We are fitting out one customer's assembly plant and need a mobile picking robot: a driverless floor vehicle with a six-axis collaborative arm and a sensor deck.
It will fetch parts from racks and bring them to the benches, among people and without fences.

1. Quantity: 20 a year. You have machining, welding, sheet-metal and wiring shops, with regular suppliers of castings, forgings, mouldings, printed plastics, extrusions, coatings and electronics.
2. Payload: 10 kg at the tool flange, tool included. Reach from shoulder joint to wrist: at least 1,050 mm.
3. It grips round parts up to 65 mm across and carries one in a fixed place on board.
4. The tool face follows ISO 9409-1-50-4-M6, as the customer's other tools do.
5. With the arm parked: at most 780 mm wide, 1,400 mm long and 2,000 mm high. It turns on the spot within a 1,500 mm circle.
6. Mass: at most 450 kg, for the goods lift.
7. Travel: at least 0.9 m/s, on ramps up to 3 % and over floor joints and sills up to 5 mm.
8. Supply: 48 V; 5 h between charges at an average load of 320 W. It recharges within 8 h from the plant's inductive floor pads, whose receivers give 8 A.
9. Safety: ISO 3691-4, ISO 10218 and ISO/TS 15066. It must see people ahead in both directions of travel, and have a stop button on each long side.
10. The deck carries the customer's computer (232 x 250 x 108 mm, 5.5 kg), a projector that lights the floor ahead, a side camera, two forward cameras at least 850 mm above the floor, and a teach pendant with 20 m of cable.
11. The deck's surface gets oily and is wiped daily. It bears a hand's push of 200 N.
12. The battery can be changed from one side, with arm and deck left in place.

**Design reasoning**

## What the site asks of the machine

Three cases size most of it.

- **Arm stretched level with 10 kg.** The payload alone, taken at the flange's face, gives 98 N x 1.33 m = 130 N m at the shoulder. With the links I estimate 302 N m, still to be tested.
- **Climbing at the mass limit.** 450 kg x 9.81 x (0.03 slope + 0.02 rolling) = 221 N.
- **Turning among racks.** Everything must stay within 750 mm of the turning centre.

## Where the arm stands and how the vehicle turns

| Choice | Taken | Rejected, and why |
|---|---|---|
| Steering | Two driven wheels on the middle axis | One steered wheel and a fixed axle near the rear, 400 mm behind the middle: the front, 654 mm ahead, would sweep a circle of 2.1 m |
| Wheel suspension | Each drive wheel shares a rocker with a front caster | Six wheels fixed to the frame: a 5 mm hollow would leave a drive wheel hanging |
| Arm position | 385 mm behind the middle | In the middle, each half of the deck is at most 488 mm long; computer, cable drum and optics tower in a row want 609 mm |
| Contact sensing | A torque sensor after each gear | Motor current only: if the gear hides a quarter of 316 N m, 66 N at the wrist goes unseen |

The body's ends are arcs of 605 mm about the turning centre, so the skirt sweeps no more when it turns than it is long. A 207 mm pedestal puts the shoulder at 1,059 mm, about level with the optics tower. On the bare deck it would be at 852 mm.

## Keeping the drive wheels on the floor

The rocker's pivot lies 130 mm ahead of the wheel and the caster's swivel 402 mm ahead. The wheel so takes 65 to 70 % of the pivot's load, depending on how the caster trails. The rocker swings ±2.5°, until the gearmotor meets the rim of its opening in the chassis web. A 5 mm sill needs about 1.2°.

At 450 kg, with all the weight on the pivots and the arm stretched sideways, one pivot carries 2,207 + 302/0.54 = 2,770 N. This acts 35 mm outside the web, so the pin's 20 mm spigot, with its M10 hole, sees 97 N m / 731 mm³ = 133 MPa. The corner at its shoulder is drawn sharp; even tripled there, that is 400 MPa, under the 650 at which quenched and tempered 42CrMo4 yields.

Each wheel motor gives 1.27 N m x 30 x 0.9 = 34 N m. On 200 mm wheels the two make 680 N, three times the climbing force.

## Six joints from three drives

Each joint has a frameless motor, a strain wave gear with a crossed roller bearing, a brake, an encoder and a torque sensor round a hollow shaft. Three sizes cover six joints. Motor and gear ratings are to be confirmed with their makers.

| Joint | Worst holding load, N m | Rated, N m | Gear's full-life torque, N m |
|---|---|---|---|
| J1 | none on a level floor | 316 | 206 |
| J2 | 302 (estimate) | 316 | 206 |
| J3 | 115 (estimate) | 135 | 87 |
| J4 | 29 (estimate) | 33 | 31 |
| J5 | 98 N x 0.23 m = 23 | 33 | 31 |
| J6 | 98 N x 0.10 m = 10 | 33 | 31 |

J5 and J6 count the load alone, centred 100 mm beyond the flange or beside its axis. J2 to J4 take it at the flange's face. Centred 100 mm further out, it adds up to 10 N m at J2 and J3, which by estimate leaves J2 only 4 N m and J3 10, too little to rely on, and 7 N m at J4, which then needs 36 of its 33 N m. The gripper's pads hold a part 90 mm out and 91 mm beside the flange's axis at once. That takes the load from 208 to 335 mm off J4's axis, which makes 29 + 98 N x 0.127 m = 41 N m. J1's bearing may carry 580 N m of tilt, well over the 302.

The drives sit in three ball-shaped housings, and the links between them are hollow castings. The upper arm's shaft is 114 mm across at the shoulder with a 9 mm wall. J2's peak of 415 N m gives 415,000/72,300 = 5.7 MPa there, against a fatigue strength of about 60 MPa for A356-T6, so strength does not set the wall.

## Gripping

The jaws open to 80 mm and press with 140 N each. On rubber, with friction of 0.5, two pads hold 140 N against at most 98 N of weight. That leaves a modest margin for acceleration; the grip on oily parts is to be tested. If oil halves the friction, 70 N is left and a heavy part can fall on someone's foot. Before release the fingers therefore need lips that carry the part from below, and more length: a 65 mm steel part of 70 N is about 270 mm long, and the wrist leaves only some 200 mm above the present finger tips. Their shape has to be worked out on the customer's parts, and nest and racks must leave room for them.

## Power for five hours

The battery holds 48 V x 40 Ah = 1,920 Wh, and the duty takes 320 W x 5 h = 1,600 Wh. The inverter for the arm's 230 V controller takes 22 A, the wheels 20 A and the 24 V converter 5 A. Together that is 47 A, over the battery's 40 A fuse. Arm and wheels therefore work in turn, which the safety controller enforces anyway.

## Pieces, materials and processes at 20 a year

| Family | Material | Process | What it asks of the shape |
|---|---|---|---|
| Arm housings and links | A356 | Sand cast, milled | Draft, cored rooms, openings under caps |
| Arm foot | Cast iron | Sand cast, milled | Wide sole, four M12 on a 190 mm square |
| Caps, collar, cups, part nest | PA12 | Powder printed | No moulds to pay back, so free shapes |
| Chassis, rockers, upper frame | S235 | Laser cut or sawn, welded | Flat plates and plain tube; threads in thick plate |
| Skirts and panels | S235 sheet | Laser cut, rolled | One curvature direction |
| Tray and tower | Stainless 304 | Laser cut, bent, stitch welded | Open corners, clinch nuts in thin sheet |
| Hood | ABS, 3 mm | Thermoformed, trimmed | 3° draft, rounded creases; one form, cut into two parts |
| Motor housings, end shields | 6061-T6 | Turned, drilled | Concentric seats |
| Rotor shafts, torque sensors | 42CrMo4 | Turned, milled | 2 mm radii at the sensors' spokes, which bend to and fro |
| Guide tubes | Acetal | Turned | Thin, straight tubes |
| Pivot bushes | Phosphor bronze | Turned | Flanges that take the side thrust |

Bought complete: gearmotors, casters, gears, motors, brakes, encoders, scanners, battery, controllers, gripper and optics.

## Cables through turning joints

The arm's wires pass through the hollow shafts, inside guide tubes that turn only with the link and keep them off the fast rotors. They are held on both sides of a joint, mostly by ties to cast bars, and twist in between. Plug pairs in the foot, under the upper arm's lower cap and behind the forearm's cover split the harness in three. In the vehicle, looms are tied to the upper frame's rails and drop to the units.

## Building it and opening it again

The chassis is welded first, then takes running gear, scanners and floor units. The skirts come wired from the bench. The upper frame, its units, the deck plate with the pedestal, the front hood and the tray follow. Joint drives are built singly on the bench, then bolted into the arm, which is set on two pins.

Battery, panels and rear hood go on last and come off with the tray in place. The front panel must be let down 43 mm and drawn a metre forward, so it needs free floor.

## Check against the brief

Four changes needed before release are not yet in the model: it still has the short fingers without lips, J4's 0.45 N m motor, EPDM trims round the deck's cable holes and no safety scanners on the flanks.

- **Payload 10 kg:** not yet shown at the flange's face, as J2's estimated 302 N m is only 4 % under its 316. The links have to be weighed, and lightened if J2 or J3 falls short. Missed at J4 when the load is centred 100 mm further out, the forearm is level and the flange points across it at a slant, and by more when the load sits in the gripper's pads. Before release J4 needs a longer motor of at least 0.62 N m instead of 0.45: through the 100:1 gear at 75 % efficiency it holds 0.62 x 100 x 0.75 = 46 N m against 41. Its room in the elbow has to be checked, and its weight against the 4 N m that J2 has to spare. At full reach J2 and J3 exceed their gears' full-life torque, and J4 does at 41 N m, so such loads can fill only part of the cycle. This stays open: the gears' life has to be worked out from the customer's duty cycle, still to be asked for, and larger gears fitted if it is too short.
- **Reach:** met, 700 + 500 = 1,200 mm against 1,050.
- **Parts to 65 mm:** met; jaws 80 mm, nest bore 74 mm.
- **Tool face:** met in its four M6 on a 50 mm circle, 31.5 mm centring bore and 6 mm dowel. The rim is 88 mm across, not the standard's 63; the customer must be asked whether any tool centres on it. If one does, the flange has to be redrawn with a 63 mm rim.
- **Size:** met; about 695 of 780 mm wide over the hood, 1,270 of 1,400 long over the cameras, 1,800 of 2,000 high at the elbow.
- **Turning circle:** met, about 1,350 of 1,500 mm, set by the depth camera's corner.
- **Mass:** met on an estimate of 380 kg against 450; to be weighed.
- **Speed and ramp:** met; 100 rpm on 200 mm wheels is 1.05 m/s against 0.9, and the wheels' 680 N exceed the ramp's 221.
- **5 mm sills:** to be tested. Two rear casters and two rocker pivots make four supports, so one can unload on a twisted floor. Before release the drive wheels' grip with one rear caster on a sill has to be worked out; if it is too small, the rear casters need a rocking cross beam.
- **Run time and charging:** met by calculation with a new battery; 17 % in reserve, and 40 Ah / 8 A = 5 h. Aged below 83 % of its capacity, it no longer lasts the 5 h and must be replaced.
- **Safety standards:** missed as long as people beside the flanks go unseen in a turn or a heavy, oily part can slip from the fingers. The rest is to be tested. Sideways, 380 kg x 9.81 x 0.165 m = 615 N m resists the arm's 302. Stretching to the rear needs a tilt test.
- **People ahead:** met at both ends; each scanner sees about 180°. Everything beside the flanks stays unseen, a weak spot when the vehicle turns on the spot. Before release each flank needs a safety scanner of its own that stops the turn; where it fits beside the rocker, how far it may stand out within the 780 mm of width, and the inputs it takes on the safety controller have to be worked out.
- **Stop buttons:** met, two on each long side.
- **Deck equipment:** met; the lower forward camera looks out at 972 mm against 850.
- **Oily deck:** met by the bare stainless steel, missed by the trims of its cable holes and the collars below them. These are EPDM, which mineral oil swells, and must be NBR.
- **200 N push:** met over the tray's ribs, at 51 MPa against a yield of 210; to be tested between them.
- **Battery change:** met; two door screws, four battery screws and two plugs, from the left.

design.py (build123d, millimetres) builds the pieces and their assembly, and ends with product, the parts list, where each made piece names the folder of its shop programs. Its other words: bodies: what moves as one, the first standing still; joins: how the copies of a body hold; joints: a tree, each at 0 in the pose drawn; stops: copies that meet at the end of a range; couples: gears, screws, belts and cables; rolls: how it runs on the floor; order: each copy with the way it comes from, and how far; show: about six seconds of the product at work; along: threaded on before the wire is fixed; yearly: how many are made in a year; spec: the ratings, loads, sizes and flows of such a product; drives: what moves each axis; tools: tool points with their payload; harnesses: wires and cables with their ends, holds and runs, cut to length. Part 1 of 5:

FILE: design.py
"""Mobile picking robot: a driverless floor vehicle with a six-axis collaborative arm and a sensor deck."""
import contextlib
import functools
from collections import Counter, defaultdict, namedtuple
from math import acos, cos, hypot, radians, sin, tan
from types import SimpleNamespace

from build123d import *


# ---------------------------------------------------------------- sizes: fasteners
PITCH = {2.5: 0.45, 3: 0.5, 4: 0.7, 5: 0.8, 6: 1, 8: 1.25, 10: 1.5, 12: 1.75}
CLEAR = {2.5: 2.9, 3: 3.4, 4: 4.5, 5: 5.5, 6: 6.6, 8: 9, 10: 11, 12: 13.5}
CAP_HEAD = {2.5: (4.5, 2), 3: (5.5, 2.5), 4: (7, 3), 5: (8.5, 4), 6: (10, 5), 8: (13, 6), 10: (16, 8), 12: (18, 10)}  # across, key
BUTTON_HEAD = {3: (5.7, 1.65, 2), 4: (7.6, 2.2, 2.5), 5: (9.5, 2.75, 3), 6: (10.5, 3.3, 4), 8: (14, 4.4, 5)}  # across, high, key
WASHER = {4: (4.3, 9, 0.8), 6: (6.4, 12, 1.6), 8: (8.4, 16, 1.6), 12: (13, 24, 2.5)}  # ISO 7089, 300 HV: bore, across, thick
LOCK_WASHER = {3: (3.2, 6, 0.4), 4: (4.3, 8, 0.5), 5: (5.3, 10, 0.6)}  # DIN 6798 A, pressed flat
CIRCLIP_T, GROOVE_W, GROOVE_DROP, GROOVE_LAND = 1.2, 1.3, 1.1, 1.5  # DIN 471 on shafts of 19 to 25; the drop is on the diameter
CLINCH_HOLE = 6.4
PANEL_HOLE = 22.3  # IEC 60947-5-1 hole for buttons and lamps

# ---------------------------------------------------------------- sizes: arm
ARM_X, FOOT_Z = -385, 784
SHOULDER_HEIGHT, UPPER_ARM, FOREARM, WRIST_OFFSET, FLANGE_REACH = 275, 700, 500, 162, 130
LEAN, OPEN = 20, 20  # upper arm forward of upright; elbow open from folded
SEAM = 1  # gap between links
OVER = 8  # a link's body runs so far past the faces that trim it
SHIELD_T, BRAKE_SPIGOT, WAVE_Z, HUB_LEN, SEAL_W = 8, 1.5, 5, 5, 4
CENTRING = 0.01  # play on the diameter at each face that centres a wave generator, H6/h5


def drive_size(**sizes):
    """One size of joint drive. Its z runs from the face that it is bolted to toward the output."""
    s = SimpleNamespace(**sizes)
    s.barrel_end = -s.stator_len - 9
    s.shield_end = s.barrel_end - SHIELD_T
    s.brake_end = s.shield_end - s.brake_len
    s.gear_end = s.flange + s.gear_len
    s.face = s.gear_end + s.sensor_len
    s.ear_circle = (s.barrel + s.stator) / 2
    s.pilot = s.output + 2
    s.tube = s.shaft_bore - 2
    s.journal = s.shaft + 0.01  # k5
    s.stub = s.shaft - 1  # both ends of the rotor shaft: the bearings pass over them freely
    s.rear_bearing = s.shield_end + BRAKE_SPIGOT
    s.abutment = s.bearing - 3  # bore of the two shoulders that clamp the rear bearing's outer ring
    s.hub_end = s.flange + WAVE_Z + s.wave_len + HUB_LEN
    s.cup_floor = s.gear_end - s.cup
    s.nose = s.inner_seal[0] - 0.1  # h11: the shaft's end, which runs in the flexspline's seal
    s.tip = s.cup_floor + SEAL_W - 1
    s.o_ring = s.pilot + 6
    s.cable_bore = s.tube - 3
    s.waist = (s.hub + s.rim) / 4
    s.rated = min(int(s.torque * s.ratio * 0.75), s.limits[1])  # what the motor gives, or what the gear bears
    return s


# Motors, strain wave units, brakes and sensors of the three joint sizes
BIG = drive_size(size=40, kind="short-cup", limits=(206, 316, 453), torque=2.9, ratio=160,
                 gear=142, gear_body=122, gear_flange=42, gear_len=50, cup=16, case=(132, 12, 5, 60), output=100, wave_len=12, race=111, tilt=580,
                 boss=142, flange=8, barrel=110, stator=94, stator_len=30, rotor=58, shaft=25, shaft_bore=20, bearing=37, seal=32, inner_seal=(22, 28),
                 brake=70, brake_len=16, ear_screw=4, ring=14,
                 sensor=124, sensor_len=16, hub=72, rim=92, spigot=40, spoke=6, hub_bolts=(56, 8, 8, 25), rim_bolts=(108, 6, 8, 25), dowel=(8, 20, 9), web=10)
MID = drive_size(size=25, kind="high-torque", limits=(87, 140, 217), torque=1.5, ratio=120,
                 gear=107, gear_body=86, gear_flange=13, gear_len=41, cup=16, case=(96, 8, 5, 30), output=62, wave_len=9, race=70, tilt=156,
                 boss=109, flange=7, barrel=84, stator=70, stator_len=27, rotor=42, shaft=25, shaft_bore=20, bearing=37, seal=32, inner_seal=(22, 28),
                 brake=60, brake_len=16, ear_screw=3, ring=12,
                 sensor=98, sensor_len=14, hub=56, rim=74, spigot=30, spoke=4, hub_bolts=(44, 8, 6, 20), rim_bolts=(86, 6, 6, 20), dowel=(6, 16, 7), web=8)
SMALL = drive_size(size=17, kind="high-torque", limits=(31, 51, 70), torque=0.45, ratio=100,
                   gear=80, gear_body=67, gear_flange=26, gear_len=34, cup=14, case=(74, 12, 3, 40), output=42, wave_len=7, race=60, tilt=124,
                   boss=82, flange=6, barrel=62, stator=50, stator_len=20, rotor=32, shaft=20, shaft_bore=16, bearing=32, seal=27, inner_seal=(18, 24),
                   brake=46, brake_len=12, ear_screw=3, ring=10,
                   sensor=74, sensor_len=12, hub=38, rim=54, spigot=20, spoke=4, hub_bolts=(29, 8, 4, 16), rim_bolts=(64, 6, 4, 16), dowel=(4, 14, 7), web=8)
# limits: the gear's rated torque at 2000 rpm, its highest average torque and its repeated peak, in N m. Its maker builds the gear set into a case of the arm's own sizes.
# case, hub_bolts and rim_bolts: circle, count, thread, screw length. race: the circle of the gear's crossed rollers; tilt: the N m that they may carry
# cup: thickness of the flexspline's floor. dowel: across, long, and how far it stands in the link
BEARING_WIDTH, FRONT_BEARING_Z, STATOR_Z, PILOT_HEIGHT, SHAFT_FLAT = 7, -4, -6, 4, 0.5
SPRING_ROOM, WAVE_WASHER_FREE = 1, 2.5
LEAD_SLOT, REGISTER, RIM_RISE, RACE_DEPTH, SET_SCREW = 14, 2, 3, 12, 4
GEAR_SCREW_SINK, DOWEL_ANGLE = 3.3, 150
SPOKE_ROOT = 2  # radius where a sensor's spokes meet its hub and its rim
# The guide tube's flared mouth and the ring that clamps the gauges' leads on it; heights are over the sensor's floor. slope: of the flare; gap: what is left for a lead
MOUTH = SimpleNamespace(wide=4.5, corner=0.3, slope=45, bend=6, lead=2.1, gap=1.8, under=2.3, top=8, ear=4.5, screws=11)
BOARD_D, BOARD_BORE, BOARD_T, BOARD_FLAT, BOARD_SCREWS, PILLAR = 60, 20, 1.6, 16, 40, 8
BOARD_SOCKETS = {"bus in": (25, 0), "bus out": (18.2, 0), "gauges": (10.5, -21.5), "cap": (0, -13.5)}  # the second channel's lie across from the first's
ENCODER_D, ENCODER_LEN, CODE_RING = 46, 9, 32
LUG_RADIUS, BRAKE_LUG, ENCODER_LUG, SOCKET_RISE = 26.5, 57, 123, 14  # the sockets of motor, brake and encoder look out past the board's flat
GAUGE = (5, 4, 3)

# Ball housings. Each row is a section: inner y, z, outer y, z, half widths to +x and -x, swell toward the cap.
# bar: y and z of the tie bar, and the side of it that the harness lies on, in degrees from +y. plugs: radius, degrees apart, count. crown: height of the blanking plug's seat
# ledge: the screws under the zero mark
SHOULDER = SimpleNamespace(
    rows=[(-81, -116, 81, -116, 81, 81, 0), (-81, -104, 82, -90, 82, 82, 0), (-81, -96, 97, -58, 87, 87, 0.08), (-82, -91, 104, -12, 94, 95, 0.2),
          (-83, -87, 91, 32, 98, 100, 0.27), (-85, -85, 66, 66, 99, 102, 0.3), (-87, -83, 32, 91, 98, 102, 0.27), (-91, -82, -12, 102, 94, 101, 0.2),
          (-96, -81, -58, 95, 87, 98, 0.08), (-104, -81, -90, 82, 82, 95, 0), (-116, -81, -116, 81, 81, 94, 0)],
    wall=6.5, down=108, side=108, cap=38, cap_screws=(91, 88, 0, 6), drives=(BIG, BIG), boss=4, bar=(3, 3, 225), neck=81, plugs=(86, 14, 5), crown=None, ledge=[])
ELBOW = SimpleNamespace(
    rows=[(-56, -117, 56, -117, 56, 56, 0), (-57, -98, 57, -88, 57, 58, 0), (-59, -85, 76, -58, 62, 72, 0.08), (-62, -77, 87, -15, 70, 92, 0.2),
          (-65, -73, 77, 25, 75, 101, 0.26), (-69, -70, 55, 55, 76, 103, 0.28), (-74, -68, 22, 76, 76, 101, 0.26), (-80, -67, -15, 85, 74, 95, 0.18),
          (-88, -66, -55, 79, 70, 87, 0.06), (-99, -66, -86, 68, 67, 82, 0), (-113, -66, -113, 66, 66, 80, 0)],
    wall=6, down=109, side=105, cap=32, cap_screws=(76, 73, -13, 6), drives=(SMALL, MID), boss=4, bar=(0, 0, 225), neck=56, plugs=(71, 22, 3), crown=76, ledge=[(60, -11), (60, 11)])
CAP_SLANT, CAP_WALL, CAP_LEDGE, CAP_SEAT, CAP_BOSS = 45, 3, 9, 4, 4.5
HEAD_CAP_ANGLES = (45, 135, 225, 315)
WRIST = SimpleNamespace(rows=[(0, -114, 47, 0), (0, -85, 47, 0), (0, -58, 49, 2), (1, -25, 60, 8), (3, 10, 73, 15), (4, 46, 78, 20), (6, 54, 78, 20)],  # y, z, radius, slant
                        wall=5, down=106, side=90, neck=51, spigot=88, bore=86, seat5=122, seat6=62, dome=92, button_angle=38, screw_circle=138, bar=(-20, 38, 270),
                        mark=(50, 61), ledge=[(0, 56)], clock=-60)  # the bend drive is turned in its seat, with its sockets toward the cap

# Link heads: y of the seam and of the cap's middle, radii there, the cap's slant and height, the tie bar (y, toward the shaft), the wall,
# and the bore (across, deep) that is machined where the other link turns close inside
Head = namedtuple("Head", "seam cap seam_r cap_r slant dome seat drive bar wall bore")
SHOULDER_HEAD = Head(-109, -247, 80, 75, 18, 42, -112, BIG, (-204, 60), 6, (144, 60))
ELBOW_HEAD = Head(-106, -236, 65, 59, 12, 32, -109, MID, (-192, 52), 6, None)
WRIST_HEAD = Head(71, -40, 51, 49, 12, 26, 40, SMALL, (9, 155), 5, (91, 34))
BAR_D, BRIDGE, TIE_HOLES, HEAD_BAR = 8, 24, (-5.5, 5.5), (-231, -22, 90)  # the last holds the shoulder's harness ahead of its plugs
UPPER_SHAFT_Y, UPPER_SHAFT_R = -178, (57, 48)
UPPER_WALL, FORE_WALL = 9, 7
FOREARM_R = (55, 34)
WINDOW = SimpleNamespace(top=-195, bottom=-295, y=-16, half=25, corner=10, bar=(-8, -245, 0), screws=[(x, z) for x in (-32, 32) for z in (-220, -270)])
# The stub between the roll joint's sensor and the forearm: a flange in the forearm's bore, and a tongue on a cross wall behind the service cover
STUB = SimpleNamespace(collar=85, collar_t=4, pilot=80, flange_t=16, room=9, bore=25, half=22, end=-238, grip=13, wall=(-251, 12), screws=[(x, z) for x in (-13.5, 13.5) for z in (-214, -229)])
FOOT = SimpleNamespace(square=224, pad=14, bolts=190, top=85, top_r=98, wall=7, box=130, box_end=135, box_top=84, port_z=43, port=(96, 54), plate=(126, 80), plate_t=5, plate_screws=(112, 64), earth=(56, 0),
                       dowels=[(-103, -55), (103, -55)], pin=(6, 8), relief=(101, 70, 3), mark=(4, 10), collar_circle=170, collar_angles=(11, 90, 169), bar=(30, 28, 90))
HAN = SimpleNamespace(flange=(80, 43), flange_t=5.5, screws=(70, 32), cut_out=(52, 35), height=27, at=-22)  # bulkhead housing of size 6B
ROUND_SOCKETS = {"Encoder": (17, 18, 14), "Sensor": (12, 18, -14), "Brake": (8, 37, 0)}  # M12: poles, and place on the connector plate
ISO_FLANGE = SimpleNamespace(circle=50, thread=6, centre=31.5, dowel=6)  # ISO 9409-1-50-4-M6
TOOL = SimpleNamespace(disc=88, disc_t=18, sleeve=9, clamped=11, grip_z=4.3, grip_t=4, deck=-44, gripper_screws=[(-24, 0), (34, 0)], gripper_t=34, wall=58, camera_z=-56,
                       jaw_x=-50, jaw=16, stroke=40, gap=20, finger_t=12, finger_tab=7, pad=(18, 28, 2), pad_at=(-36, -29), side_socket=(20, 25, -14))  # gap: between the pads, at rest

# ---------------------------------------------------------------- sizes: vehicle
END_R, END_ANGLE, CORNER_R, LAND = 605, 25.5, 118, 6  # plan: end arc, corner arc, and the short flat between them
HALF_WIDTH = (END_R - CORNER_R) * sin(radians(END_ANGLE)) + LAND * cos(radians(END_ANGLE)) + CORNER_R
CORNER_X = (END_R - CORNER_R) * cos(radians(END_ANGLE)) - LAND * sin(radians(END_ANGLE))
GROUND, FLOOR_T, SKIRT_TOP, SKIRT_T = 20, 8, 236, 3
FLOOR_Z = GROUND + FLOOR_T
PANEL_Z, PANEL_TOP, PANEL_T, PANEL_GAP, SPLIT_X = 232, 470, 2, 0.5, -260
PANEL_SCREW_Z, PANEL_BLOCKS, PANEL_SCREW_PITCH = 249, (-260, 323), 60
PANEL_DROP, NOSE_NOTCHES = 43, ((19.5, 425), (22.5, 450))  # the front panel is let down and drawn out under the hood's nose, which hides its notches (degrees, z)
VENTS, VENT_SLOTS, VENT_PITCH, VENT_Z = (-200, 272), 9, 11, (390, 462)
SCAN_SLOT, HATCH_ANGLE, HATCH_TOP, HATCH_SCREW, SCAN_WINDOW_Z = (24.5, 55, 93), 14, 195, (9, 113), 126
LAMP_Z, LAMP_ANGLE, BUTTON_ANGLES = 169, 61, (19.5, 23.5)
SIDE_STOP, ISOLATOR, STAY = (185, 95, 100, 45), (-225, 180, 56, 28), (-120, 100)  # x, z, across, deep
CUP_FLOOR = 4
DOOR_X, DOOR_STAYS = -320, (STAY[0], -305)  # battery door in the left side
SKIRT_TABS, TAB_T, BLOCK_T, LUG_ANGLES = (350, 415), 6, 12, (-1.5, 8)
HOOD = SimpleNamespace(top=580, crease=540, low=380, out=8, draft=3, wall=3, round=10, front=(430, 512), rear=(-470, 528),
                       edge=[(-640, 460), (-500, 446), (-315, 430), (-280, 461), (150, 449), (452, 412), (482, 431), (578, 431), (596, 390), (640, 390)],
                       locks=[(-351, -230), (-351, 230)], notch=(26, 398))
HOOD_ROOM, HOOD_FOAM = 9, 8  # under the tray's spacers: the hood's top may be as thick as its sheet
ARM_CABLE_HOLE, DECK_CABLE_HOLE, CABLE_HOLE_D, HOOD_COLLAR = (-405, 255), (-100, 165), 50, 15
# Running gear and frame
WHEEL_R, HUB_R, TYRE_Y, WHEEL_SEAT, WHEEL_BOLTS = 100, 85, (280, 326), 310, 32
WEB_Y, WEB_T, BULKHEAD_X, BAY_TOP, SHELF_T = 220, 15, 302, 232, 6
SHELF_Z = BAY_TOP + SHELF_T
SHELF_SCREWS = (-408, -258, 325)
ROCKER_Y, ROCKER_T, PIVOT, ROCK = 240, 20, (130, 175), 2.5
PIVOT_PIN, PIVOT_SPIGOT, BUSH_D = 30, 20, 36
MOTOR_D, MOTOR_BOLTS = 110, 130
CASTER = SimpleNamespace(x=402, y=200, top=128, r=50, trail=35, bolts=(80, 60), pad=12)
POSTS, POST, POST_TOP, DECK_Z = [(x, y) for x in (-440, -290, 380) for y in (-200, 200)], 40, 557, 577
POST_WALL, DECK_T = 3, 10
RAIL, RAIL_Z, RAIL_Y = 10, 470, (-70, 40)
IO_BOARD = SimpleNamespace(size=(70, 100), holes=(60, 90), at=(350, 0), sockets={"J1": (-28, 26), "J2": (28, 8), "J3": (-28, -8), "J4": (28, -26)})
SCANNER_X, SCANNER_SCREWS, SCANNER_FEET = 490, [(y, z) for y in (-36, 36) for z in (115, 175)], [(-26, -32), (-26, 32)]

# ---------------------------------------------------------------- sizes: deck
PEDESTAL = SimpleNamespace(x=-382, size=(234, 328), sheet=2, plate=20, skim=0.4, column=160, wall=6, bolts=(130, 270), ways=(-30, 112), stop=(-434, 639), screw_x=-282, screw_y=120, speaker_z=690)
TRAY = SimpleNamespace(rear=-243, front=535, half=312, top=620, low=584, t=2, ribs=(66, 256), slot=(-180, 50, -280, -222, 28), spacers=[(x, y) for x in (-215, 240) for y in (-282, 282)])
TOWER = SimpleNamespace(t=4, outline=[(315, 618), (315, 668), (240, 968, 12), (82, 1016, 20)], rear=338, steps=[(180, 712), (88, 896), (14, 1003)], rail_z=815,
                        shelf_z=803, yoke_z=655, cable_holes=[(0, 755), (40, 860)], edging=(20, 105), riser_holes=[(0, 32)], foot_holes=[(-70, 10), (70, 10)])
CHEEK_SCREW = (430, 597)
COMPUTER, NEST, DRUM, PENDANT = (-98, -70), (130, -202), (225, -50), (150, 0, 30)
DRUM_HEIGHT, PROJECTOR, SIDE_CAMERA = 140, (596, 58), (-240, -240)

# Plug faces: long, wide, deep
PLUGS = {**{f"Micro-Fit 2x{n}": (3 * n + 0.9, 6.9, 6) for n in (1, 2, 3, 4, 5, 6, 10)}, "Mini-Fit 2x1": (5.4, 9.6, 9), "Mini-Fit 2x4": (18, 9.6, 9), "Mega-Fit 2x1": (12.7, 7.3, 11),
         "Mega-Fit 2x4": (24.1, 13, 11), "MR60": (19, 8, 8), "SB50": (35.5, 16, 15), "RJ45": (13.5, 13, 13), "C13": (25, 17, 17), "USB-A": (16, 8, 10)}
# Bought electrical units: case, middle, level, screw, sockets on the lid
Unit = namedtuple("Unit", "size at z screw sockets")
UNITS = {
    "Battery": Unit((150, 440, 165), (-213, 15), FLOOR_Z, None, {}),
    "Wheel controller": Unit((150, 90, 45), (195, 140), FLOOR_Z, 5, {"power": ("Mega-Fit 2x1", 60, -18), "bus": ("Micro-Fit 2x4", 60, 18), "motor": ("MR60", -50, 0), "feedback": ("Micro-Fit 2x3", -20, 0)}),
    "Charging receiver": Unit((150, 90, 35), (195, -35), FLOOR_Z, 5, {"out": ("Mega-Fit 2x1", 60, 0), "bus": ("Micro-Fit 2x3", 60, -28)}),
    "Brake resistor": Unit((150, 50, 30), (195, 50), FLOOR_Z, 5, {"in": ("Mega-Fit 2x1", 60, 0)}),
    "Arm controller": Unit((425, 280, 125), (12, 165), SHELF_Z, 6, {"mains": ("C13", 150, -60), "safety": ("Micro-Fit 2x6", -60, -110), "net": ("RJ45", -170, -40), "pendant": ("Micro-Fit 2x6", 190, -115),
                                                                   **{name: (f"M12 {poles}", -170, 112 - 26 * k) for k, (name, (poles, *_)) in enumerate(ROUND_SOCKETS.items())}}),
    "Inverter": Unit((280, 160, 90), (20, -225), SHELF_Z, 6, {"in": ("SB50", -60, 50), "out": ("C13", 20, 40)}),
    "Power unit": Unit((140, 110, 80), (-90, -65), SHELF_Z, 5, {"in": ("SB50", -44, 28), "isolator": ("SB50", -44, -14), "inverter": ("SB50", 5, -34), "out": ("Mega-Fit 2x4", 45, -5),
                                                               "coil": ("Micro-Fit 2x2", 10, 35), "charge": ("Mega-Fit 2x1", 48, 25)}),
    "Converter": Unit((120, 100, 50), (110, -65), SHELF_Z, 5, {"in": ("Mega-Fit 2x1", 30, -10), "out": ("Mini-Fit 2x4", -30, 30)}),
    "Vehicle computer": Unit((130, 150, 60), (-375, -85), SHELF_Z, 5, {"io": ("Micro-Fit 2x5", 40, 55), "arm": ("RJ45", 0, 30), "deck": ("RJ45", 40, -10), "radio": ("RJ45", 0, -50),
                                                                      "front": ("RJ45", 40, -50), "rear": ("RJ45", -40, -10), "safety": ("RJ45", -30, 55)}),
    "Safety controller": Unit((110, 100, 90), (-375, 80), SHELF_Z, 5, {"io": ("Micro-Fit 2x10", 25, -36), "scanners": ("Micro-Fit 2x6", 25, -12), "stops": ("Micro-Fit 2x2", 25, 12),
                                                                      "power": ("Micro-Fit 2x1", 25, 36), "net": ("RJ45", -30, 0)}),
    "Radio": Unit((90, 60, 30), (-375, -267), SHELF_Z, 5, {"net": ("RJ45", 0, 0)}),
}

# ---------------------------------------------------------------- features
Bore = namedtuple("Bore", "kind at out d depth")
BORES = []  # the drilled holes of the piece that was built last


def polygon(points):
    """A flat face through the corners; a third number rounds that corner, or chamfers it if negative."""
    corners, edges = [], []
    for a, b, c in zip(points[-1:] + points[:-1], points, points[1:] + points[:1]):
        p, r = Vector(*b[:2]), b[2] if len(b) > 2 else 0
        u, v = (Vector(*a[:2]) - p).normalized(), (Vector(*c[:2]) - p).normalized()
        half = acos(max(-1, u.dot(v))) / 2
        back = r / tan(half) if r > 0 else -r
        corners.append((p + u * back, p + (u + v).normalized() * (r / sin(half) - r) if r > 0 else None, p + v * back))
    for (start, crown, end), following in zip(corners, corners[1:] + corners[:1]):
        if (end - start).length > 1e-6:
            edges.append(Edge.make_line(start, end) if crown is None else Edge.make_three_point_arc(start, crown, end))
        if (following[0] - end).length > 1e-6:
            edges.append(Edge.make_line(end, following[0]))
    face = Face(Wire(edges))
    return face if face.normal_at().Z > 0 else -face


def rectangle(u0, u1, v0, v1, r=0):
    return polygon([(u0, v0, r), (u1, v0, r), (u1, v1, r), (u0, v1, r)])


def centred(length, width, r=0, at=(0, 0)):
    return rectangle(at[0] - length / 2, at[0] + length / 2, at[1] - width / 2, at[1] + width / 2, r)


def disc(d, at=(0, 0)):
    return Face(Wire.make_circle(d / 2, Plane((*at, 0))))


def strip(points, t):
    """The section of a sheet that lies to the left of the line through the points, bent with an inside radius of 1.5 t."""
    ways = [(Vector(*b) - Vector(*a)).normalized() for a, b in zip(points, points[1:])]
    near, far = [], []
    for p, u, v in zip(points, ways[:1] + ways, ways + ways[-1:]):
        turn = u.cross(v).Z
        q = Vector(*p) + Vector(-u.Y - v.Y, u.X + v.X) * (t / (1 + u.dot(v)))
        radii = (0, 0) if abs(turn) < 1e-6 else (2.5 * t, 1.5 * t) if turn > 0 else (1.5 * t, 2.5 * t)
        near.append((*p, radii[0]))
        far.append((q.X, q.Y, radii[1]))
    return polygon(near + far[::-1])


def pad(faces, start, end, plane=Plane.XY, mode=Mode.ADD):
    """Extrudes flat faces, laid on the plane, between two heights over it."""
    faces = faces if isinstance(faces, list) else [faces]
    extrude([plane.offset(start) * f for f in faces], amount=end - start, dir=plane.z_dir, mode=mode)


def pocket(faces, start, end, plane=Plane.XY):
    pad(faces, start, end, plane, Mode.SUBTRACT)


def turned(profile, plane=Plane.XY, mode=Mode.ADD):
    """Revolves corners (diameter, z, edge) about the plane's normal."""
    face = plane.location * Plane.XZ.location * polygon([(p[0] / 2, *p[1:]) for p in profile])
    revolve(face, Axis(plane.origin, plane.z_dir), mode=mode)


def ring(bore, outside, z0, z1, edge=0):
    return [(bore, z0, edge if bore else 0), (outside, z0, edge), (outside, z1, edge), (bore, z1, edge if bore else 0)]


def circle_of(d, count, start=0):
    return [polar(d / 2, start + 360 * k / count) for k in range(count)]


def polar(r, angle):
    return r * cos(radians(angle)), r * sin(radians(angle))


def corners(length, width, at=(0, 0)):
    return [(at[0] + i * length / 2, at[1] + j * width / 2) for i, j in ((-1, -1), (1, -1), (1, 1), (-1, 1))]


def drilled(kind, plane, points, d, depth):
    """Holes into the face that the plane lies on: "drill", "ream" and "tap" go through; "blind tap", "dowel" and "flat" end at depth; "sink" is a 90 degree countersink."""
    r, core = d / 2, (d - PITCH[d]) / 2 if kind == "blind tap" else d / 2 - 0.1
    floor = depth + (3 * PITCH[d] if kind == "blind tap" else 1)
    side = [(r, 0), (r, -depth), (core, -depth), (core, -floor), (0, -floor - 0.6 * core)] if kind in ("blind tap", "dowel") else [(r, 0), (0, -r)] if kind == "sink" else [(r, 0), (r, -depth), (0, -depth)]
    tool = Solid.revolve(Plane.XZ * polygon([(0, 0), *side]), 360, Axis.Z)
    add([plane.location * Pos(*p) * tool for p in points], mode=Mode.SUBTRACT)
    BORES.extend(Bore(kind, plane.from_local_coords((*p, 0)), plane.z_dir, d, depth) for p in points)


def up(z, x=0, y=0):
    return Plane((x, y, z), (1, 0, 0), (0, 0, 1))


def down(z):
    """A face that looks down; its second axis is -y."""
    return Plane((0, 0, z), (1, 0, 0), (0, 0, -1))


def near(y):
    """A face that looks to -y, with axes x and z."""
    return Plane((0, y, 0), (1, 0, 0), (0, -1, 0))


def far(y, z=0):
    """A face that looks to +y, with axes -x and z."""
    return Plane((0, y, z), (-1, 0, 0), (0, 1, 0))


def ahead(x):
    """A face that looks to +x, with axes y and z."""
    return Plane((x, 0, 0), (0, 1, 0), (1, 0, 0))


def behind(x):
    """A face that looks to -x, with axes -y and z."""
    return Plane((x, 0, 0), (0, -1, 0), (-1, 0, 0))


def flipped(plane):
    return Plane(plane.origin, plane.x_dir, -plane.z_dir)


def trim(plane, stock=0, reach=130):
    """Cuts a casting back to a face. With stock it leaves a low roof over it, whose ridge lies in the parting x = 0."""
    across = Plane(plane.origin, (1, 0, 0), Vector(1, 0, 0).cross(plane.z_dir))
    ridge = [(0, stock + reach * tan(radians(1.2)))] if stock else []
    pocket(polygon([(-reach, stock), *ridge, (reach, stock), (reach, 90), (-reach, 90)]), -reach - 10, reach + 10, across)


def socket(plug, plane):
    """The collar of a keyed socket, whose mouth stands 3 over the plane."""
    if plug.startswith("M12"):
        pad(disc(19), 0, 3, plane)
        return turned(ring(8, 15.6, -6.5, 3), plane, Mode.SUBTRACT)
    long, wide, deep = PLUGS[plug]
    pad(centred(long + 4, wide + 4), 0, 3, plane)
    pocket(centred(long + 0.6, wide + 0.6), 2.5 - deep, 3, plane)
    pad(centred(long / 2, 1.5), 2.5 - deep, 2, plane)  # contact carrier


# ---------------------------------------------------------------- standard parts
def hexagon(across):
    return polygon(circle_of(across / cos(radians(30)), 6))


def make_cap_screw(d, length):
    head, key = CAP_HEAD[d]
    with BuildPart() as p:
        turned([(0, -length), (d, -length, -min(0.12 * d, 0.6)), (d, 0), (head, 0), (head, d, -0.08 * d), (0, d)])
        pocket(hexagon(key), 0.45 * d, d)
    return p.part


def make_button_screw(d, length):
    head, high, key = BUTTON_HEAD[d]
    with BuildPart() as p:
        turned([(0, -length), (d, -length, -min(0.12 * d, 0.6)), (d, 0), (head, 0), (head, 0.15 * high), (0.85 * head, 0.55 * high), (0.5 * head, high), (0, high)])
        pocket(hexagon(key), 0.4 * high, high)
    return p.part


def make_sunk_screw(d, length):
    with BuildPart() as p:
        turned([(0, -length), (d, -length, -0.6), (d, -0.62 * d), (2.24 * d, 0), (0, 0)])
        pocket(hexagon(0.6 * d), -0.44 * d, 0)
    return p.part


def make_set_screw(d, length):
    with BuildPart() as p:
        turned([(0, -length), (d, -length, -0.12 * d), (d, 0), (0, 0)])
        pocket(hexagon(d / 2), -0.52 * d, 0)
    return p.part


def make_tapping_screw(d, length):
    with BuildPart() as p:
        turned([(0, -length), (d, -length, -1), (d, 0), (1.9 * d, 0), (1.9 * d, 0.72 * d, 1.5), (0, 0.72 * d)])
        pocket([centred(d, 1), centred(1, d)], 0.3 * d, d)
    return p.part


def make_ring(bore, outside, width):
    """A washer, or a dowel if it has no bore."""
    with BuildPart() as p:
        turned(ring(bore, outside, 0, width, 0 if bore else -0.5))
    return p.part


def make_circlip(shaft):
    r, back, lug = (shaft - GROOVE_DROP) / 2, shaft / 8, 2 + shaft / 10
    with BuildPart() as p:
        pad(disc(2 * r + 1.5 * back, (0, back / 4)), 0, CIRCLIP_T)
        pad(arc_band(r + lug, lug, -112, -68), 0, CIRCLIP_T)
        pocket([disc(2 * r), rectangle(-0.8, 0.8, -shaft, 0), *(disc(2, polar(r + lug / 2, a)) for a in (-103, -77))], 0, CIRCLIP_T)
    return p.part


def make_bearing_ring(seat, race):
    """One ring of a deep-groove bearing; the balls are a bead on the inner one"""
    middle = BEARING_WIDTH / 2
    with BuildPart() as p:
        turned([(seat, 0), (race, 0), (race, middle - 1.5), (race + 3, middle), (race, middle + 1.5), (race, BEARING_WIDTH), (seat, BEARING_WIDTH)])
    return p.part


def make_locating_pin(diamond):
    """A p6 shank and a g6 head, whose shoulder stops it; the diamond one is relieved along x."""
    shank, head = FOOT.pin[0] + 0.02, FOOT.pin[1] - 0.01
    with BuildPart() as p:
        turned([(0, -10), (shank, -10, -0.5), (shank, 0), (head, 0), (head, 8.5, -1), (0, 8.5)])
        if diamond:
            pocket([polygon([(side * 0.9, -4.3), (side * 5, -4.3), (side * 5, 4.3), (side * 0.9, 4.3), (side * 3.3, 0)]) for side in (-1, 1)], 0, 8.5)
    return p.part


def make_o_ring(bore, cord):
    with BuildPart() as p:
        turned([(bore + cord + 2 * x, z) for x, z in circle_of(cord, 16)])  # round cord
    return p.part


def make_clinch_nut():
    with BuildPart() as p:
        turned([(5, -0.9), (CLINCH_HOLE, -0.9), (CLINCH_HOLE, 0), (8.7, 0), (8.7, 2), (5, 2)])
    return p.part


def make_insert():
    with BuildPart() as p:
        turned(ring(4, 5, -6, 0))
    return p.part


def make_pillar():
    with BuildPart() as p:
        pad(hexagon(5), 0, PILLAR)
        pad(disc(3), -5, 0)
        drilled("tap", up(PILLAR), [(0, 0)], 3, 6)
    return p.part


# ---------------------------------------------------------------- joint drives
def case_points(s):
    return circle_of(*s.case[:2], 180 / s.case[1])


def hub_points(s):
    return circle_of(*s.hub_bolts[:2], 180 / s.hub_bolts[1])


def rim_points(s):
    return circle_of(*s.rim_bolts[:2])


def dowel_point(s, side=1):
    """side is -1 on a face that looks the other way."""
    return polar(s.rim_bolts[0] / 2, side * DOWEL_ANGLE)


def gear_screw_points(s):
    """Two screws keep gear and motor together until the drive is bolted in."""
    return circle_of((s.barrel + s.gear) / 2, 2)


def clamp_points(s):
    return circle_of(s.cable_bore + 2 * MOUTH.screws, 2, 45)


def three_of(d):
    return circle_of(d, 3, 30)


def keyed_bore(s, z0, z1):
    """A bore with the flat of the rotor shaft."""
    pocket((disc(s.stub + CENTRING) & rectangle(-20, 20, -20, s.stub / 2 - SHAFT_FLAT + 0.02)).faces()[0], z0, z1)


def set_screw_hole(s, hub, z):
    drilled("tap", far(hub / 2, z), [(0, 0)], 3, (hub - s.stub) / 2 + SHAFT_FLAT)


def socket_lug(angle, mouth, foot, long, wide, deep):
    """A socket that stands on a lug at the rim of a brake or an encoder."""
    pad(Rot(0, 0, angle) * rectangle(20, 30, -4.6, 4.6, 1), foot, foot + 7)
    pad(Rot(0, 0, angle) * rectangle(ENCODER_D / 2 + 0.3, 30, -4.6, 4.6, 1), mouth, foot)
    pocket(Rot(0, 0, angle) * centred(wide, long, at=(LUG_RADIUS, 0)), mouth, mouth + deep)


def motor_housing_profile(s):
    nose, shoulder = s.flange + PILOT_HEIGHT, FRONT_BEARING_Z + BEARING_WIDTH + SPRING_ROOM
    return [(s.stator + 0.04, s.barrel_end, -0.3), (s.barrel - 0.1, s.barrel_end, -0.5), (s.barrel - 0.1, 0), (s.gear, 0, -0.3), (s.gear, s.flange, -0.3),
            (s.pilot - CENTRING, s.flange), (s.pilot - CENTRING, nose, -0.4), (s.seal, nose, -0.4), (s.seal, nose - SEAL_W), (s.seal - 2, nose - SEAL_W), (s.seal - 2, shoulder),
            (s.bearing + CENTRING, shoulder), (s.bearing + CENTRING, FRONT_BEARING_Z, -0.4), (s.stator - 4, FRONT_BEARING_Z), (s.stator - 4, STATOR_Z), (s.stator + 0.04, STATOR_Z)]


def make_motor_housing(s):
    with BuildPart() as p:
        turned(motor_housing_profile(s))
        pocket(rectangle(-LEAD_SLOT / 2, LEAD_SLOT / 2, 0, s.barrel), s.barrel_end, s.barrel_end + 8)  # keys the stator by its lead-out
        drilled("drill", up(s.flange), case_points(s), CLEAR[s.case[2]], s.flange)
        drilled("drill", up(s.flange), gear_screw_points(s), CLEAR[3], s.flange)
        drilled("flat", down(0), gear_screw_points(s), 6, GEAR_SCREW_SINK)
        drilled("blind tap", down(s.barrel_end), [(x, -y) for x, y in three_of(s.ear_circle)], s.ear_screw, 11)
    return p.part


def end_shield_profile(s):
    """The seat of the locating bearing opens toward the brake, whose spigot clamps the outer ring against the lip."""
    spigot, top, lip = s.stator + 0.04 - CENTRING, SHIELD_T + 2, BRAKE_SPIGOT + BEARING_WIDTH
    return [(s.bearing + CENTRING, 0, -0.4), (s.barrel - 0.5, 0, -0.5), (s.barrel - 0.5, SHIELD_T), (spigot, SHIELD_T), (spigot, top, -0.4),
            (s.abutment, top, -0.3), (s.abutment, lip), (s.bearing + CENTRING, lip)]


def shield_notch(s):
    return rectangle(-LEAD_SLOT / 2, LEAD_SLOT / 2, s.stator / 2 - 5, s.barrel / 2 + 10, 4.2)


def make_end_shield(s):
    with BuildPart() as p:
        turned(end_shield_profile(s))
        pocket(shield_notch(s), 0, SHIELD_T + 2)
        drilled("drill", up(SHIELD_T), three_of(s.ear_circle), CLEAR[s.ear_screw], SHIELD_T)
    return p.part


def make_wave_washer(s):
    """Three waves, which press the floating front bearing's outer ring toward the locating one."""
    r, t = s.bearing / 2 - 1.5, 0.3
    crests = [(k * r, lift) for flat, lift in zip(((-1.2, -0.86), (-0.64, -0.3), (0.3, 0.64), (0.86, 1.2)), 2 * (0, SPRING_ROOM + 0.2 - t)) for k in flat]
    with BuildPart() as p:
        pad(polygon(crests + [(x, z + t) for x, z in crests[::-1]]), -s.bearing, s.bearing, near(0))
        turned(ring(s.bearing - 5.5, s.bearing - 0.5, -1, 3), mode=Mode.INTERSECT)
    return p.part


def shaft_flats(s):
    """The lengths that drive brake and code ring, and the wave generator; their ends stop the hubs."""
    return (s.brake_end - 0.5 - HUB_LEN, s.shield_end - 2.1), (s.flange + WAVE_Z, s.hub_end + GROOVE_W + GROOVE_LAND)


def shaft_grooves(s):
    """For the circlips behind the locating bearing and before the wave generator: diameter, from, to."""
    return (s.shaft - GROOVE_DROP, s.rear_bearing - GROOVE_W, s.rear_bearing), (s.stub - GROOVE_DROP, s.hub_end, s.hub_end + GROOVE_W)


def rotor_shaft_profile(s):
    (rear, _), (_, front) = shaft_flats(s)
    seat, back = s.shaft + 3, s.rear_bearing + BEARING_WIDTH
    first, last = s.rear_bearing - GROOVE_W - GROOVE_LAND, FRONT_BEARING_Z + BEARING_WIDTH
    return [(s.shaft_bore, rear, -0.3), (s.stub, rear, -0.4), (s.stub, first - 0.7), (s.journal, first), (s.journal, back), (seat, back, -0.3), (seat, STATOR_Z - 3), (seat + 3, STATOR_Z - 3),
            (seat + 3, STATOR_Z), (seat, STATOR_Z), (seat, FRONT_BEARING_Z), (s.journal, FRONT_BEARING_Z), (s.journal, last), (s.stub, last + 1), (s.stub, front),
            (s.nose, front), (s.nose, s.tip, -0.4), (s.shaft_bore, s.tip, -0.2)]


def make_rotor_shaft(s):
    with BuildPart() as p:
        turned(rotor_shaft_profile(s))
        for d, z0, z1 in shaft_grooves(s):
            turned(ring(d, s.shaft + 1, z0, z1), mode=Mode.SUBTRACT)
        for z0, z1 in shaft_flats(s):
            pocket(rectangle(-10, 10, s.stub / 2 - SHAFT_FLAT, s.shaft), z0, z1)
    return p.part


def torque_sensor_profile(s):
    """The spokes' roots are rounded: the arm's weight bends them to and fro as the joint turns."""
    floor = s.sensor_len - RIM_RISE
    return [(s.tube, -2, -0.4), (s.spigot - 0.04, -2, -0.4), (s.spigot - 0.04, 0), (s.hub - 1, 0), (s.hub - 1, 2, SPOKE_ROOT), (s.sensor - 0.04, 2, -0.5),
            (s.sensor - 0.04, s.sensor_len, -0.5), (s.rim + 1, s.sensor_len), (s.rim + 1, floor, SPOKE_ROOT), (s.tube, floor, -0.4)]


def sensor_windows(s):
    """Four curved slots, which leave waisted spokes. Each is gauged for shear at its waist, where tilting bends it least; the sum of opposite spokes is the torque alone."""
    r, width = s.waist, (s.rim - s.hub) / 2
    half = 45 - (s.spoke + width) / 2 / r / radians(1)
    with BuildSketch() as windows:
        for a in (45, 135, 225, 315):
            SlotArc(Edge.make_three_point_arc(*(polar(r, a + k * half) for k in (-1, 0, 1))), width)
    return list(windows.faces())


def make_torque_sensor(s):
    with BuildPart() as p:
        turned(torque_sensor_profile(s))
        pocket(sensor_windows(s), 0, s.sensor_len)
        drilled("drill", up(s.sensor_len - RIM_RISE), hub_points(s), CLEAR[s.hub_bolts[2]], s.sensor_len - RIM_RISE)
        drilled("tap", up(s.sensor_len), rim_points(s), s.rim_bolts[2], s.sensor_len - 2)
        drilled("ream", up(s.sensor_len), [dowel_point(s)], s.dowel[0], s.sensor_len - 2)
        drilled("blind tap", up(s.sensor_len - RIM_RISE), clamp_points(s), 2.5, 4.5)
    return p.part


def flare(out):
    """The height of the guide tube's flare, so far outside its bore."""
    return MOUTH.corner + out * tan(radians(MOUTH.slope))


def guide_tube_profile(s):
    """It is pushed into the sensor up to its flared head, which the lead clamp holds down."""
    end, seat, floor, head = s.brake_end - ENCODER_LEN - 3, s.gear_end - 2, s.face - RIM_RISE, s.cable_bore + 2 * MOUTH.wide
    return [(s.cable_bore, end, -0.4), (s.tube, end, -0.4), (s.tube, seat - 1), (s.tube + 0.08, seat), (s.tube + 0.08, floor), (head + 0.5, floor),
            (head + 0.5, floor + flare(MOUTH.wide)), (head, floor + flare(MOUTH.wide)), (s.cable_bore, floor + MOUTH.corner, MOUTH.bend)]


def make_guide_tube(s):
    with BuildPart() as p:
        turned(guide_tube_profile(s))
    return p.part


def make_lead_clamp(s):
    """Two screws draw it into the guide tube's flare. Its grooves squeeze the gauges' leads where they turn the corner, so neither twist nor pull gets past."""
    m, r, reach = MOUTH, s.cable_bore / 2, MOUTH.wide + 0.25
    toe = (m.under - m.corner) / tan(radians(m.slope))
    with BuildPart() as p:
        turned([(2 * r, m.under, 1), (2 * (r + toe), m.under), (2 * (r + reach), flare(reach)), (2 * (r + reach), m.top), (2 * r, m.top, 2)])
        for at, angle in zip(clamp_points(s), (45, 225)):
            pad(Rot(0, 0, angle) * rectangle(r + reach + 0.3, r + m.screws, -1.8, 1.8), 0, m.ear)
            pad(Rot(0, 0, angle) * rectangle(r + reach + 0.3, r + m.screws - 2.6, -1.8, 1.8), m.ear, m.top)
            pad(Rot(0, 0, angle) * rectangle(r + reach - 1, r + reach + 0.3, -1.8, 1.8), flare(reach), m.top)
            pad(disc(5.2, at), 0, m.ear)
            pocket(disc(CLEAR[2.5], at), 0, m.ear)
        for across in (near(0), ahead(0)):
            roof = [(r + out, flare(out) + m.gap / cos(radians(m.slope))) for out in (reach + 0.5, -0.5)]
            pocket(polygon([(r - 0.5, 0), (r + reach + 0.5, 0), *roof]), -m.lead / 2, m.lead / 2, across)
    return p.part


def motor_socket(s):
    return 0, (s.stator + s.barrel) / 4 - 1.2, s.brake_end - SOCKET_RISE


def make_stator(s):
    *at, mouth = motor_socket(s)
    with BuildPart() as p:
        turned(ring(s.rotor + 1, s.stator, STATOR_Z - s.stator_len, STATOR_Z, -0.5))
        pad(rectangle(0.2 - LEAD_SLOT / 2, LEAD_SLOT / 2 - 0.2, s.stator / 2 - 1.5, s.barrel / 2 - 1), mouth, s.barrel_end + 7)
        pocket(centred(10.4, 4.4, at=at), mouth, mouth + 6.5)
    return p.part


def make_rotor(s):
    with BuildPart() as p:
        turned(ring(s.shaft + 3.04, s.rotor, STATOR_Z - s.stator_len + 3, STATOR_Z - 3, -0.4))
    return p.part


def make_brake(s):
    hub, lining = s.shaft + 7, min(s.brake - 10, 2 * s.shaft - 4)
    with BuildPart() as p:
        turned([(hub, -s.brake_len), (s.brake, -s.brake_len, -0.5), (s.brake, 0), (s.bearing - 0.04, 0), (s.bearing - 0.04, BRAKE_SPIGOT, -0.3), (s.abutment, BRAKE_SPIGOT), (s.abutment, -0.5),
                (hub, -0.5), (hub, -2), (lining, -2), (lining, -4.4), (hub, -4.4)])
        pad([Rot(0, 0, a) * rectangle(s.brake / 2 - 3, s.barrel / 2 - 0.3, -4, 4, 2) for a in (30, 150, 270)], -4, 0)
        pocket([disc(CLEAR[s.ear_screw], q) for q in three_of(s.ear_circle)], -4, 0)
        socket_lug(BRAKE_LUG, -s.brake_len - SOCKET_RISE, -s.brake_len, 6.2, 4.9, 4.8)  # JST PH 2
        drilled("tap", down(-s.brake_len), [(x, -y) for x, y in three_of(BOARD_SCREWS)], 3, 6.5)
    return p.part


def make_brake_disc(s):
    with BuildPart() as p:
        pad(disc(s.shaft + 6), -s.brake_len - 1, -2.2)
        pad(disc(min(s.brake - 10, 2 * s.shaft - 4) - 1), -4.2, -2.2)
        keyed_bore(s, -s.brake_len - 1, 0)
    return p.part


def make_encoder_ring(s):
    with BuildPart() as p:
        pad(disc(CODE_RING), -HUB_LEN, 0)
        keyed_bore(s, -HUB_LEN, 0)
        set_screw_hole(s, CODE_RING, -HUB_LEN / 2)
    return p.part


def make_encoder():
    """The reading head, which covers the code ring and carries the joint board on three bosses."""
    back = 1 - ENCODER_LEN
    with BuildPart() as p:
        turned([(BOARD_BORE, back), (ENCODER_D, back), (ENCODER_D, 0), (CODE_RING + 1, 0, -0.5), (CODE_RING + 1, -1.5 - HUB_LEN), (BOARD_BORE, -1.5 - HUB_LEN)])
        pad([disc(5.6, q) for q in three_of(BOARD_SCREWS)], -ENCODER_LEN, back)
        pocket([disc(3.2, q) for q in three_of(BOARD_SCREWS)], -ENCODER_LEN, 0)
        socket_lug(ENCODER_LUG, -SOCKET_RISE, back, 6.6, 4.6, 3.3)  # JST GH 4
    return p.part


def make_lip_seal(d, outside):
    with BuildPart() as p:
        turned([(d + 1, 0), (outside, 0, -0.4), (outside, SEAL_W), (outside - 2, SEAL_W), (outside - 2, 1.2), (d + 3, 1.2), (d + 2.4, 3.6), (d, 3.6), (d, 2.8)])
    return p.part


def make_gear_case(s):
    """Circular spline and outer ring of the crossed roller bearing."""
    bore, race, rollers, top = s.output + 0.1, s.race + 0.1, s.gear_len - RACE_DEPTH, s.gear_len - 1
    with BuildPart() as p:
        turned([(s.pilot, 0, -0.4), (s.gear, 0, -0.5), (s.gear, s.gear_flange, -0.2), (s.gear_body, s.gear_flange), (s.gear_body, top, -0.5), (race - 3, top), (race - 3, rollers + 3), (race + 3, rollers),
                (race - 3, rollers - 3), (race - 3, rollers - 4.5), (bore, rollers - 4.5), (bore, PILOT_HEIGHT + 0.5), (s.pilot, PILOT_HEIGHT + 0.5)])
        turned(ring(s.o_ring, s.o_ring + 5.4, 0, 1.6), mode=Mode.SUBTRACT)
        pocket([disc(CLEAR[s.case[2]], q) for q in case_points(s)], 0, s.gear_flange)
        drilled("blind tap", down(0), gear_screw_points(s), 3, 9)
    return p.part


def make_flexspline(s):
    """Flexspline cup with the output flange, which is the bearing's inner ring; without teeth, rollers and the rollers' seal"""
    top, rollers, floor, seat = s.gear_len, s.gear_len - RACE_DEPTH, s.gear_len - s.cup, s.inner_seal[1]
    with BuildPart() as p:
        turned([(s.output - 2, WAVE_Z), (s.output, WAVE_Z), (s.output, rollers - 4), (s.race - 3, rollers - 4), (s.race - 3, rollers - 3), (s.race + 3, rollers), (s.race - 3, rollers + 3), (s.race - 3, top),
                (s.spigot, top, -0.4), (s.spigot, top - 4), (s.tube + 0.4, top - 4, -0.5), (s.tube + 0.4, floor + SEAL_W), (seat, floor + SEAL_W), (seat, floor, -0.4), (s.output - 2, floor)])
        drilled("tap", up(top), hub_points(s), s.hub_bolts[2], s.hub_bolts[3] - s.sensor_len + RIM_RISE + 2)
    return p.part


def make_wave_generator(s):
    hub, end = s.stub + 2 * SET_SCREW, s.hub_end - s.flange
    with BuildPart() as p:
        turned([(0, WAVE_Z), (s.output - 2.2, WAVE_Z), (s.output - 2.2, end - HUB_LEN, -0.5), (hub, end - HUB_LEN), (hub, end), (0, end)])
        keyed_bore(s, WAVE_Z, end)
        set_screw_hole(s, hub, end - HUB_LEN / 2)
    return p.part


def make_gauge_module():
    with BuildPart() as p:
        pad(centred(*GAUGE[:2], 0.5), 0, GAUGE[2])
    return p.part


# ---------------------------------------------------------------- arm castings
def seat_down(z):
    """The face for a drive whose output points down."""
    return Plane((0, 0, -z), (0, 1, 0), (0, 0, -1))


def seat_side(y):
    return Plane((0, -y, 0), (0, 0, 1), (0, -1, 0))


def slanted(y, z, slant):
    """A face that looks up and leans toward +y."""
    return Plane((0, y, z), (1, 0, 0), (0, *polar(1, 90 - slant)))


def tie_bar(bar, half):
    """A cast bar across the room, which the harness is tied to"""
    turned([(0, -half), (BAR_D + half / 20, -half), (BAR_D, 0), (BAR_D + half / 20, half), (0, half)], Plane((0, *bar[:2]), (0, 1, 0), (1, 0, 0)), Mode.SUBTRACT)


def tie_holes(bar):
    y, z, side = bar
    drilled("drill", Plane((0, y, z), (1, 0, 0), (0, *polar(-1, side))).offset(BAR_D / 2 + 0.5), [(x, 0) for x in TIE_HOLES], 4, BAR_D + 1)


def earth_on_bar(bar, x, out):
    return Plane((x, *bar[:2]), (1, 0, 0), out).offset(BAR_D / 2 - 0.8)


def earth_seat(plane):
    """A bare face and a thread for a casting's own earth screw"""
    drilled("flat", plane.offset(2), [(0, 0)], 7, 2)
    drilled("tap", plane, [(0, 0)], 3, 10)


def passage(plane, d, start, end):
    """A round way out of a room; its shallow cone end gives it draft."""
    turned([(0, start), (d, start), (d, end), (0, end + d / 50)], plane)


def drive_holes(plane, s):
    drilled("tap", plane, case_points(s), s.case[2], s.ring + 1.5)


def fan(rows, wall=0):
    """A smooth bend through egg-shaped sections that fan out from the inside corner."""
    wires, turns = [], [radians(15 * k) for k in range(13)]
    for k, (yi, zi, yo, zo, front, back, swell) in enumerate(rows):
        inner, outer = Vector(0, yi, zi), Vector(0, yo, zo)
        way = (outer - inner).normalized()
        run = (Vector(0, *rows[min(k + 1, len(rows) - 1)][2:4]) - Vector(0, *rows[max(k - 1, 0)][2:4])).normalized()
        inner, outer = inner + way * wall, outer - way * (wall / abs(way.cross(run).X))
        halves = []
        for width in (front - wall, wall - back):
            points = [(inner + outer) / 2 + (outer - inner) / 2 * cos(t) + Vector(width * sin(t) * (1 + swell * cos(t)), 0, 0) for t in turns]
            ends = [Vector(width * (1 + swell) * turns[1], 0, 0), Vector(-width * (1 - swell) * turns[1], 0, 0)]
            halves.append(Edge.make_spline(points, ends, parameters=list(range(13)), scale=False))
        wires.append(Wire(halves))
    return Solid.make_loft(wires)


def ball_cap_plane(b):
    return slanted(*polar(b.cap, 90 - CAP_SLANT), CAP_SLANT)


def ball_cap_points(b):
    across, along, shift, count = b.cap_screws
    return [(shift + across * x, along * y) for x, y in circle_of(2, count)]


def ball_mouth(b, less):
    across, along, shift, _ = b.cap_screws
    return Pos(shift, 0) * Face(Wire([Edge.make_ellipse(across - less, along - less)]))


def ball_seats(b):
    return (seat_down(b.down + b.boss), b.drives[0]), (seat_side(b.side + b.boss), b.drives[1])


def ball_earth(b):
    return earth_on_bar(b.bar, 30, ball_cap_plane(b).z_dir)


def plug_points(b):
    r, pitch, count = b.plugs
    return [polar(r, 180 + (k - count // 2) * pitch) for k in range(count)]


def ball_body(b, stock=0):
    with BuildPart() as p:
        add(fan(b.rows))
        add(Solid.make_loft([(up(-b.down - OVER + 1) * rectangle(b.neck - 25, b.neck + 9, -22, 22, 8)).outer_wire(), (up(-b.down + 60) * rectangle(b.neck - 25, b.neck + 2, -14, 14, 8)).outer_wire()]))  # zero mark
        trim(ball_cap_plane(b), stock)
        for seat, s in ball_seats(b):
            trim(seat.offset(-b.boss), stock, 105)
            pad(disc(s.boss), -b.boss - 1, OVER, seat)
            trim(seat, stock, 105)
    return p.part


def ball_room(b, stock=0):
    cap = ball_cap_plane(b)
    with BuildPart() as p:
        add(fan(b.rows, b.wall))
        trim(cap.offset(-CAP_LEDGE))
        for seat, s in ball_seats(b):
            trim(seat.offset(-s.ring))
            passage(seat, s.barrel - 2 * stock, -s.ring - 1, 30)
        pad(ball_mouth(b, 7), -CAP_LEDGE - 1, 40, cap)
        trim(cap.offset(25), 2)
        tie_bar(b.bar, 110)
    return p.part

def make_ball_housing(b):
    with BuildPart() as p:
        add(ball_body(b))
        add(ball_room(b), mode=Mode.SUBTRACT)
        for seat, s in ball_seats(b):
            turned([(0, 0), (s.barrel + 1, 0), (s.barrel - 1, -1), (0, -1)], seat, Mode.SUBTRACT)
            drive_holes(seat, s)
        drilled("blind tap", near(-b.side), plug_points(b), 3, 7)
        if b.ledge:
            drilled("blind tap", down(-b.down), b.ledge, 3, 7)
        drilled("dowel", near(-b.side), [polar(b.plugs[0], 180 - b.plugs[1] / 2)], 4, 6)  # for the pin of the zeroing gauge
        drilled("tap", ball_cap_plane(b), ball_cap_points(b), 4, CAP_LEDGE + 0.5)
        tie_holes(b.bar)
        earth_seat(ball_earth(b))
    return p.part


def cap_screw_wells(plane, points):
    pocket([disc(CLEAR[4], q) for q in points], -1, CAP_SEAT, plane)
    pocket([disc(9, q) for q in points], CAP_SEAT, 100, plane)


def device_seat(plane):
    """Flat faces and the hole for a 16 mm lamp, button or plug in a cap."""
    pad(disc(26), -CAP_BOSS, -1.5, plane)
    pocket(disc(21), 0, 5, plane)
    pocket(disc(16.2), -CAP_BOSS, 0, plane)


def crown_seat(b):
    return ball_cap_plane(b).offset(b.crown - b.cap)


def make_ball_cap(b):
    plane, points = ball_cap_plane(b), ball_cap_points(b)
    with BuildPart() as room:
        add(fan(b.rows, CAP_WALL))
        pocket([Pos(x, y) * Rot(0, 0, Vector(1, 0).get_signed_angle(Vector(x - b.cap_screws[2], y), Vector(0, 0, 1))) * rectangle(-7, 40, -7, 7, 6.5) for x, y in points], -2, 80, plane)
    with BuildPart() as p:
        add(fan(b.rows))
        pad(centred(300, 300), 0, 90, plane, Mode.INTERSECT)
        add(room.part, mode=Mode.SUBTRACT)
        cap_screw_wells(plane, points)
        if b.crown:
            device_seat(crown_seat(b))
    return p.part


def make_blanking_plug():
    with BuildPart() as p:
        turned([(0, -7), (16.6, -7, -1), (16.6, 0), (20, 0), (20, 1.6, 1), (0, 1.6)])
    return p.part


def make_shoulder_housing():
    return make_ball_housing(SHOULDER)


def make_elbow_housing():
    return make_ball_housing(ELBOW)


def make_shoulder_cap():
    return make_ball_cap(SHOULDER)


def make_elbow_cap():
    return make_ball_cap(ELBOW)


WRIST_CAP = slanted(*WRIST.rows[-2][:2], WRIST.rows[-2][3])
WRIST_CAP_POINTS = circle_of(WRIST.screw_circle, 4, 45)
WRIST_EARTH = earth_on_bar(WRIST.bar, 30, WRIST_CAP.z_dir)
WRIST_SEATS = seat_side(WRIST.seat5), seat_down(WRIST.seat6)


def vase(wall=0):
    return Solid.make_loft([Wire.make_circle(r - wall, slanted(y, z, slant).rotated((0, 0, 0))).rotate(Axis((0, y, z), slanted(y, z, slant).z_dir), 90) for y, z, r, slant in WRIST.rows])


def blend(builder, first, second, r):
    """Rounds the crease where two bodies meet."""
    fillet([e for e in builder.edges() if all(body.shell().distance_to(e @ 0.4) < 0.01 for body in (first, second))], r)


def wrist_body(stock=0):
    bowl, neck = vase(), Solid.make_cylinder(WRIST.neck, WRIST.side + OVER, Plane((0, 0, 0), (0, 0, 1), (0, -1, 0)))
    with BuildPart() as p:
        add([bowl, neck])
        blend(p, bowl, neck, 8)
        across, top = WRIST.mark
        add(Solid.make_loft([(near(-y) * Pos(0, z - across / 2) * Rot(0, 0, -90) * disc(across)).outer_wire() for y, z in ((WRIST.side + OVER - 1, top + 2), (WRIST.side - 35, top - 10))]))  # zero mark
        trim(WRIST_CAP, stock, 90)
        trim(seat_down(WRIST.down), stock, 60)
        trim(seat_side(WRIST.side), stock, 60)
        pad(disc(WRIST.spigot + 2 * stock), WRIST.side - WRIST.seat5 - 1, OVER, WRIST_SEATS[0])
        trim(WRIST_SEATS[0], stock, 60)
    return p.part


def wrist_room(stock=0):
    side, low = WRIST_SEATS
    with BuildPart() as p:
        add(vase(WRIST.wall + 0.5))
        trim(WRIST_CAP.offset(-CAP_LEDGE))
        trim(low.offset(-SMALL.ring))
        pad(disc(WRIST.spigot - 2 * WRIST.wall), -WRIST.seat5 + 10, -SMALL.ring, side)
        for seat in WRIST_SEATS:
            passage(seat, SMALL.barrel - 2 * stock, -SMALL.ring - 1, 30)
        passage(low, WRIST.bore - 2 * stock, stock, WRIST.down - WRIST.seat6 + 30)
        passage(WRIST_CAP, WRIST.screw_circle - 14, -CAP_LEDGE - 1, 28)
        tie_bar(WRIST.bar, 80)
    return p.part


def make_wrist_housing():
    with BuildPart() as p:
        add(wrist_body())
        add(wrist_room(), mode=Mode.SUBTRACT)
        for seat in WRIST_SEATS:
            turned([(0, 0), (SMALL.barrel + 1, 0), (SMALL.barrel - 1, -1), (0, -1)], seat, Mode.SUBTRACT)
            drive_holes(seat, SMALL)
        drilled("tap", WRIST_CAP, WRIST_CAP_POINTS, 4, CAP_LEDGE + 0.5)
        drilled("blind tap", near(-WRIST.side), WRIST.ledge, 3, 7)
        tie_holes(WRIST.bar)
        earth_seat(WRIST_EARTH)
    return p.part


def dome(r, height):
    """Part of a ball, or half an egg if it is higher than its radius."""
    with BuildPart() as p:
        with BuildSketch(Plane.XZ):
            if height > r:
                crown, rise = r - 6, height - r + 6
                flank = (r * r + rise * rise - crown * crown) / (2 * (r - crown))
                angle = acos((flank - r) / (flank - crown)) / radians(1)
                with BuildLine():
                    CenterArc((r - flank, 0), flank, 0, angle)
                    CenterArc((0, rise), crown, angle, 90 - angle)
                    Polyline((0, height), (0, 0), (r, 0))
                make_face()
            else:
                with Locations((0, (height * height - r * r) / (2 * height))):
                    Circle((r * r + height * height) / (2 * height))
            Rectangle(2 * r, 2 * height, align=Align.MIN, mode=Mode.INTERSECT)
        revolve(axis=Axis.Z)
    return p.part


def make_dome_cap(r, height, points):
    with BuildPart() as room:
        add(dome(r - 1.25 * CAP_WALL, height - CAP_WALL))
        pocket([Rot(0, 0, Vector(1, 0).get_signed_angle(Vector(*q), Vector(0, 0, 1))) * rectangle(hypot(*q) - 7, r + 20, -7, 7, 6.5) for q in points], -1, height)
    with BuildPart() as p:
        add(dome(r, height))
        add(room.part, mode=Mode.SUBTRACT)
        cap_screw_wells(Plane.XY, points)
    return p.part


def on_wrist_cap(angle):
    """A seat on the cap's crown, so many degrees toward +y."""
    crown = WRIST.rows[-2][2] - 6
    return slanted(0, WRIST.dome - crown, angle).offset(crown - 1)


WRIST_DEVICES = {"Wrist lamp": on_wrist_cap(0), "Wrist button": on_wrist_cap(WRIST.button_angle)}


def make_wrist_cap():
    shell = make_dome_cap(WRIST.rows[-2][2], WRIST.dome, WRIST_CAP_POINTS)
    with BuildPart() as p:
        add(shell)
        for seat in WRIST_DEVICES.values():
            device_seat(seat)
    return p.part
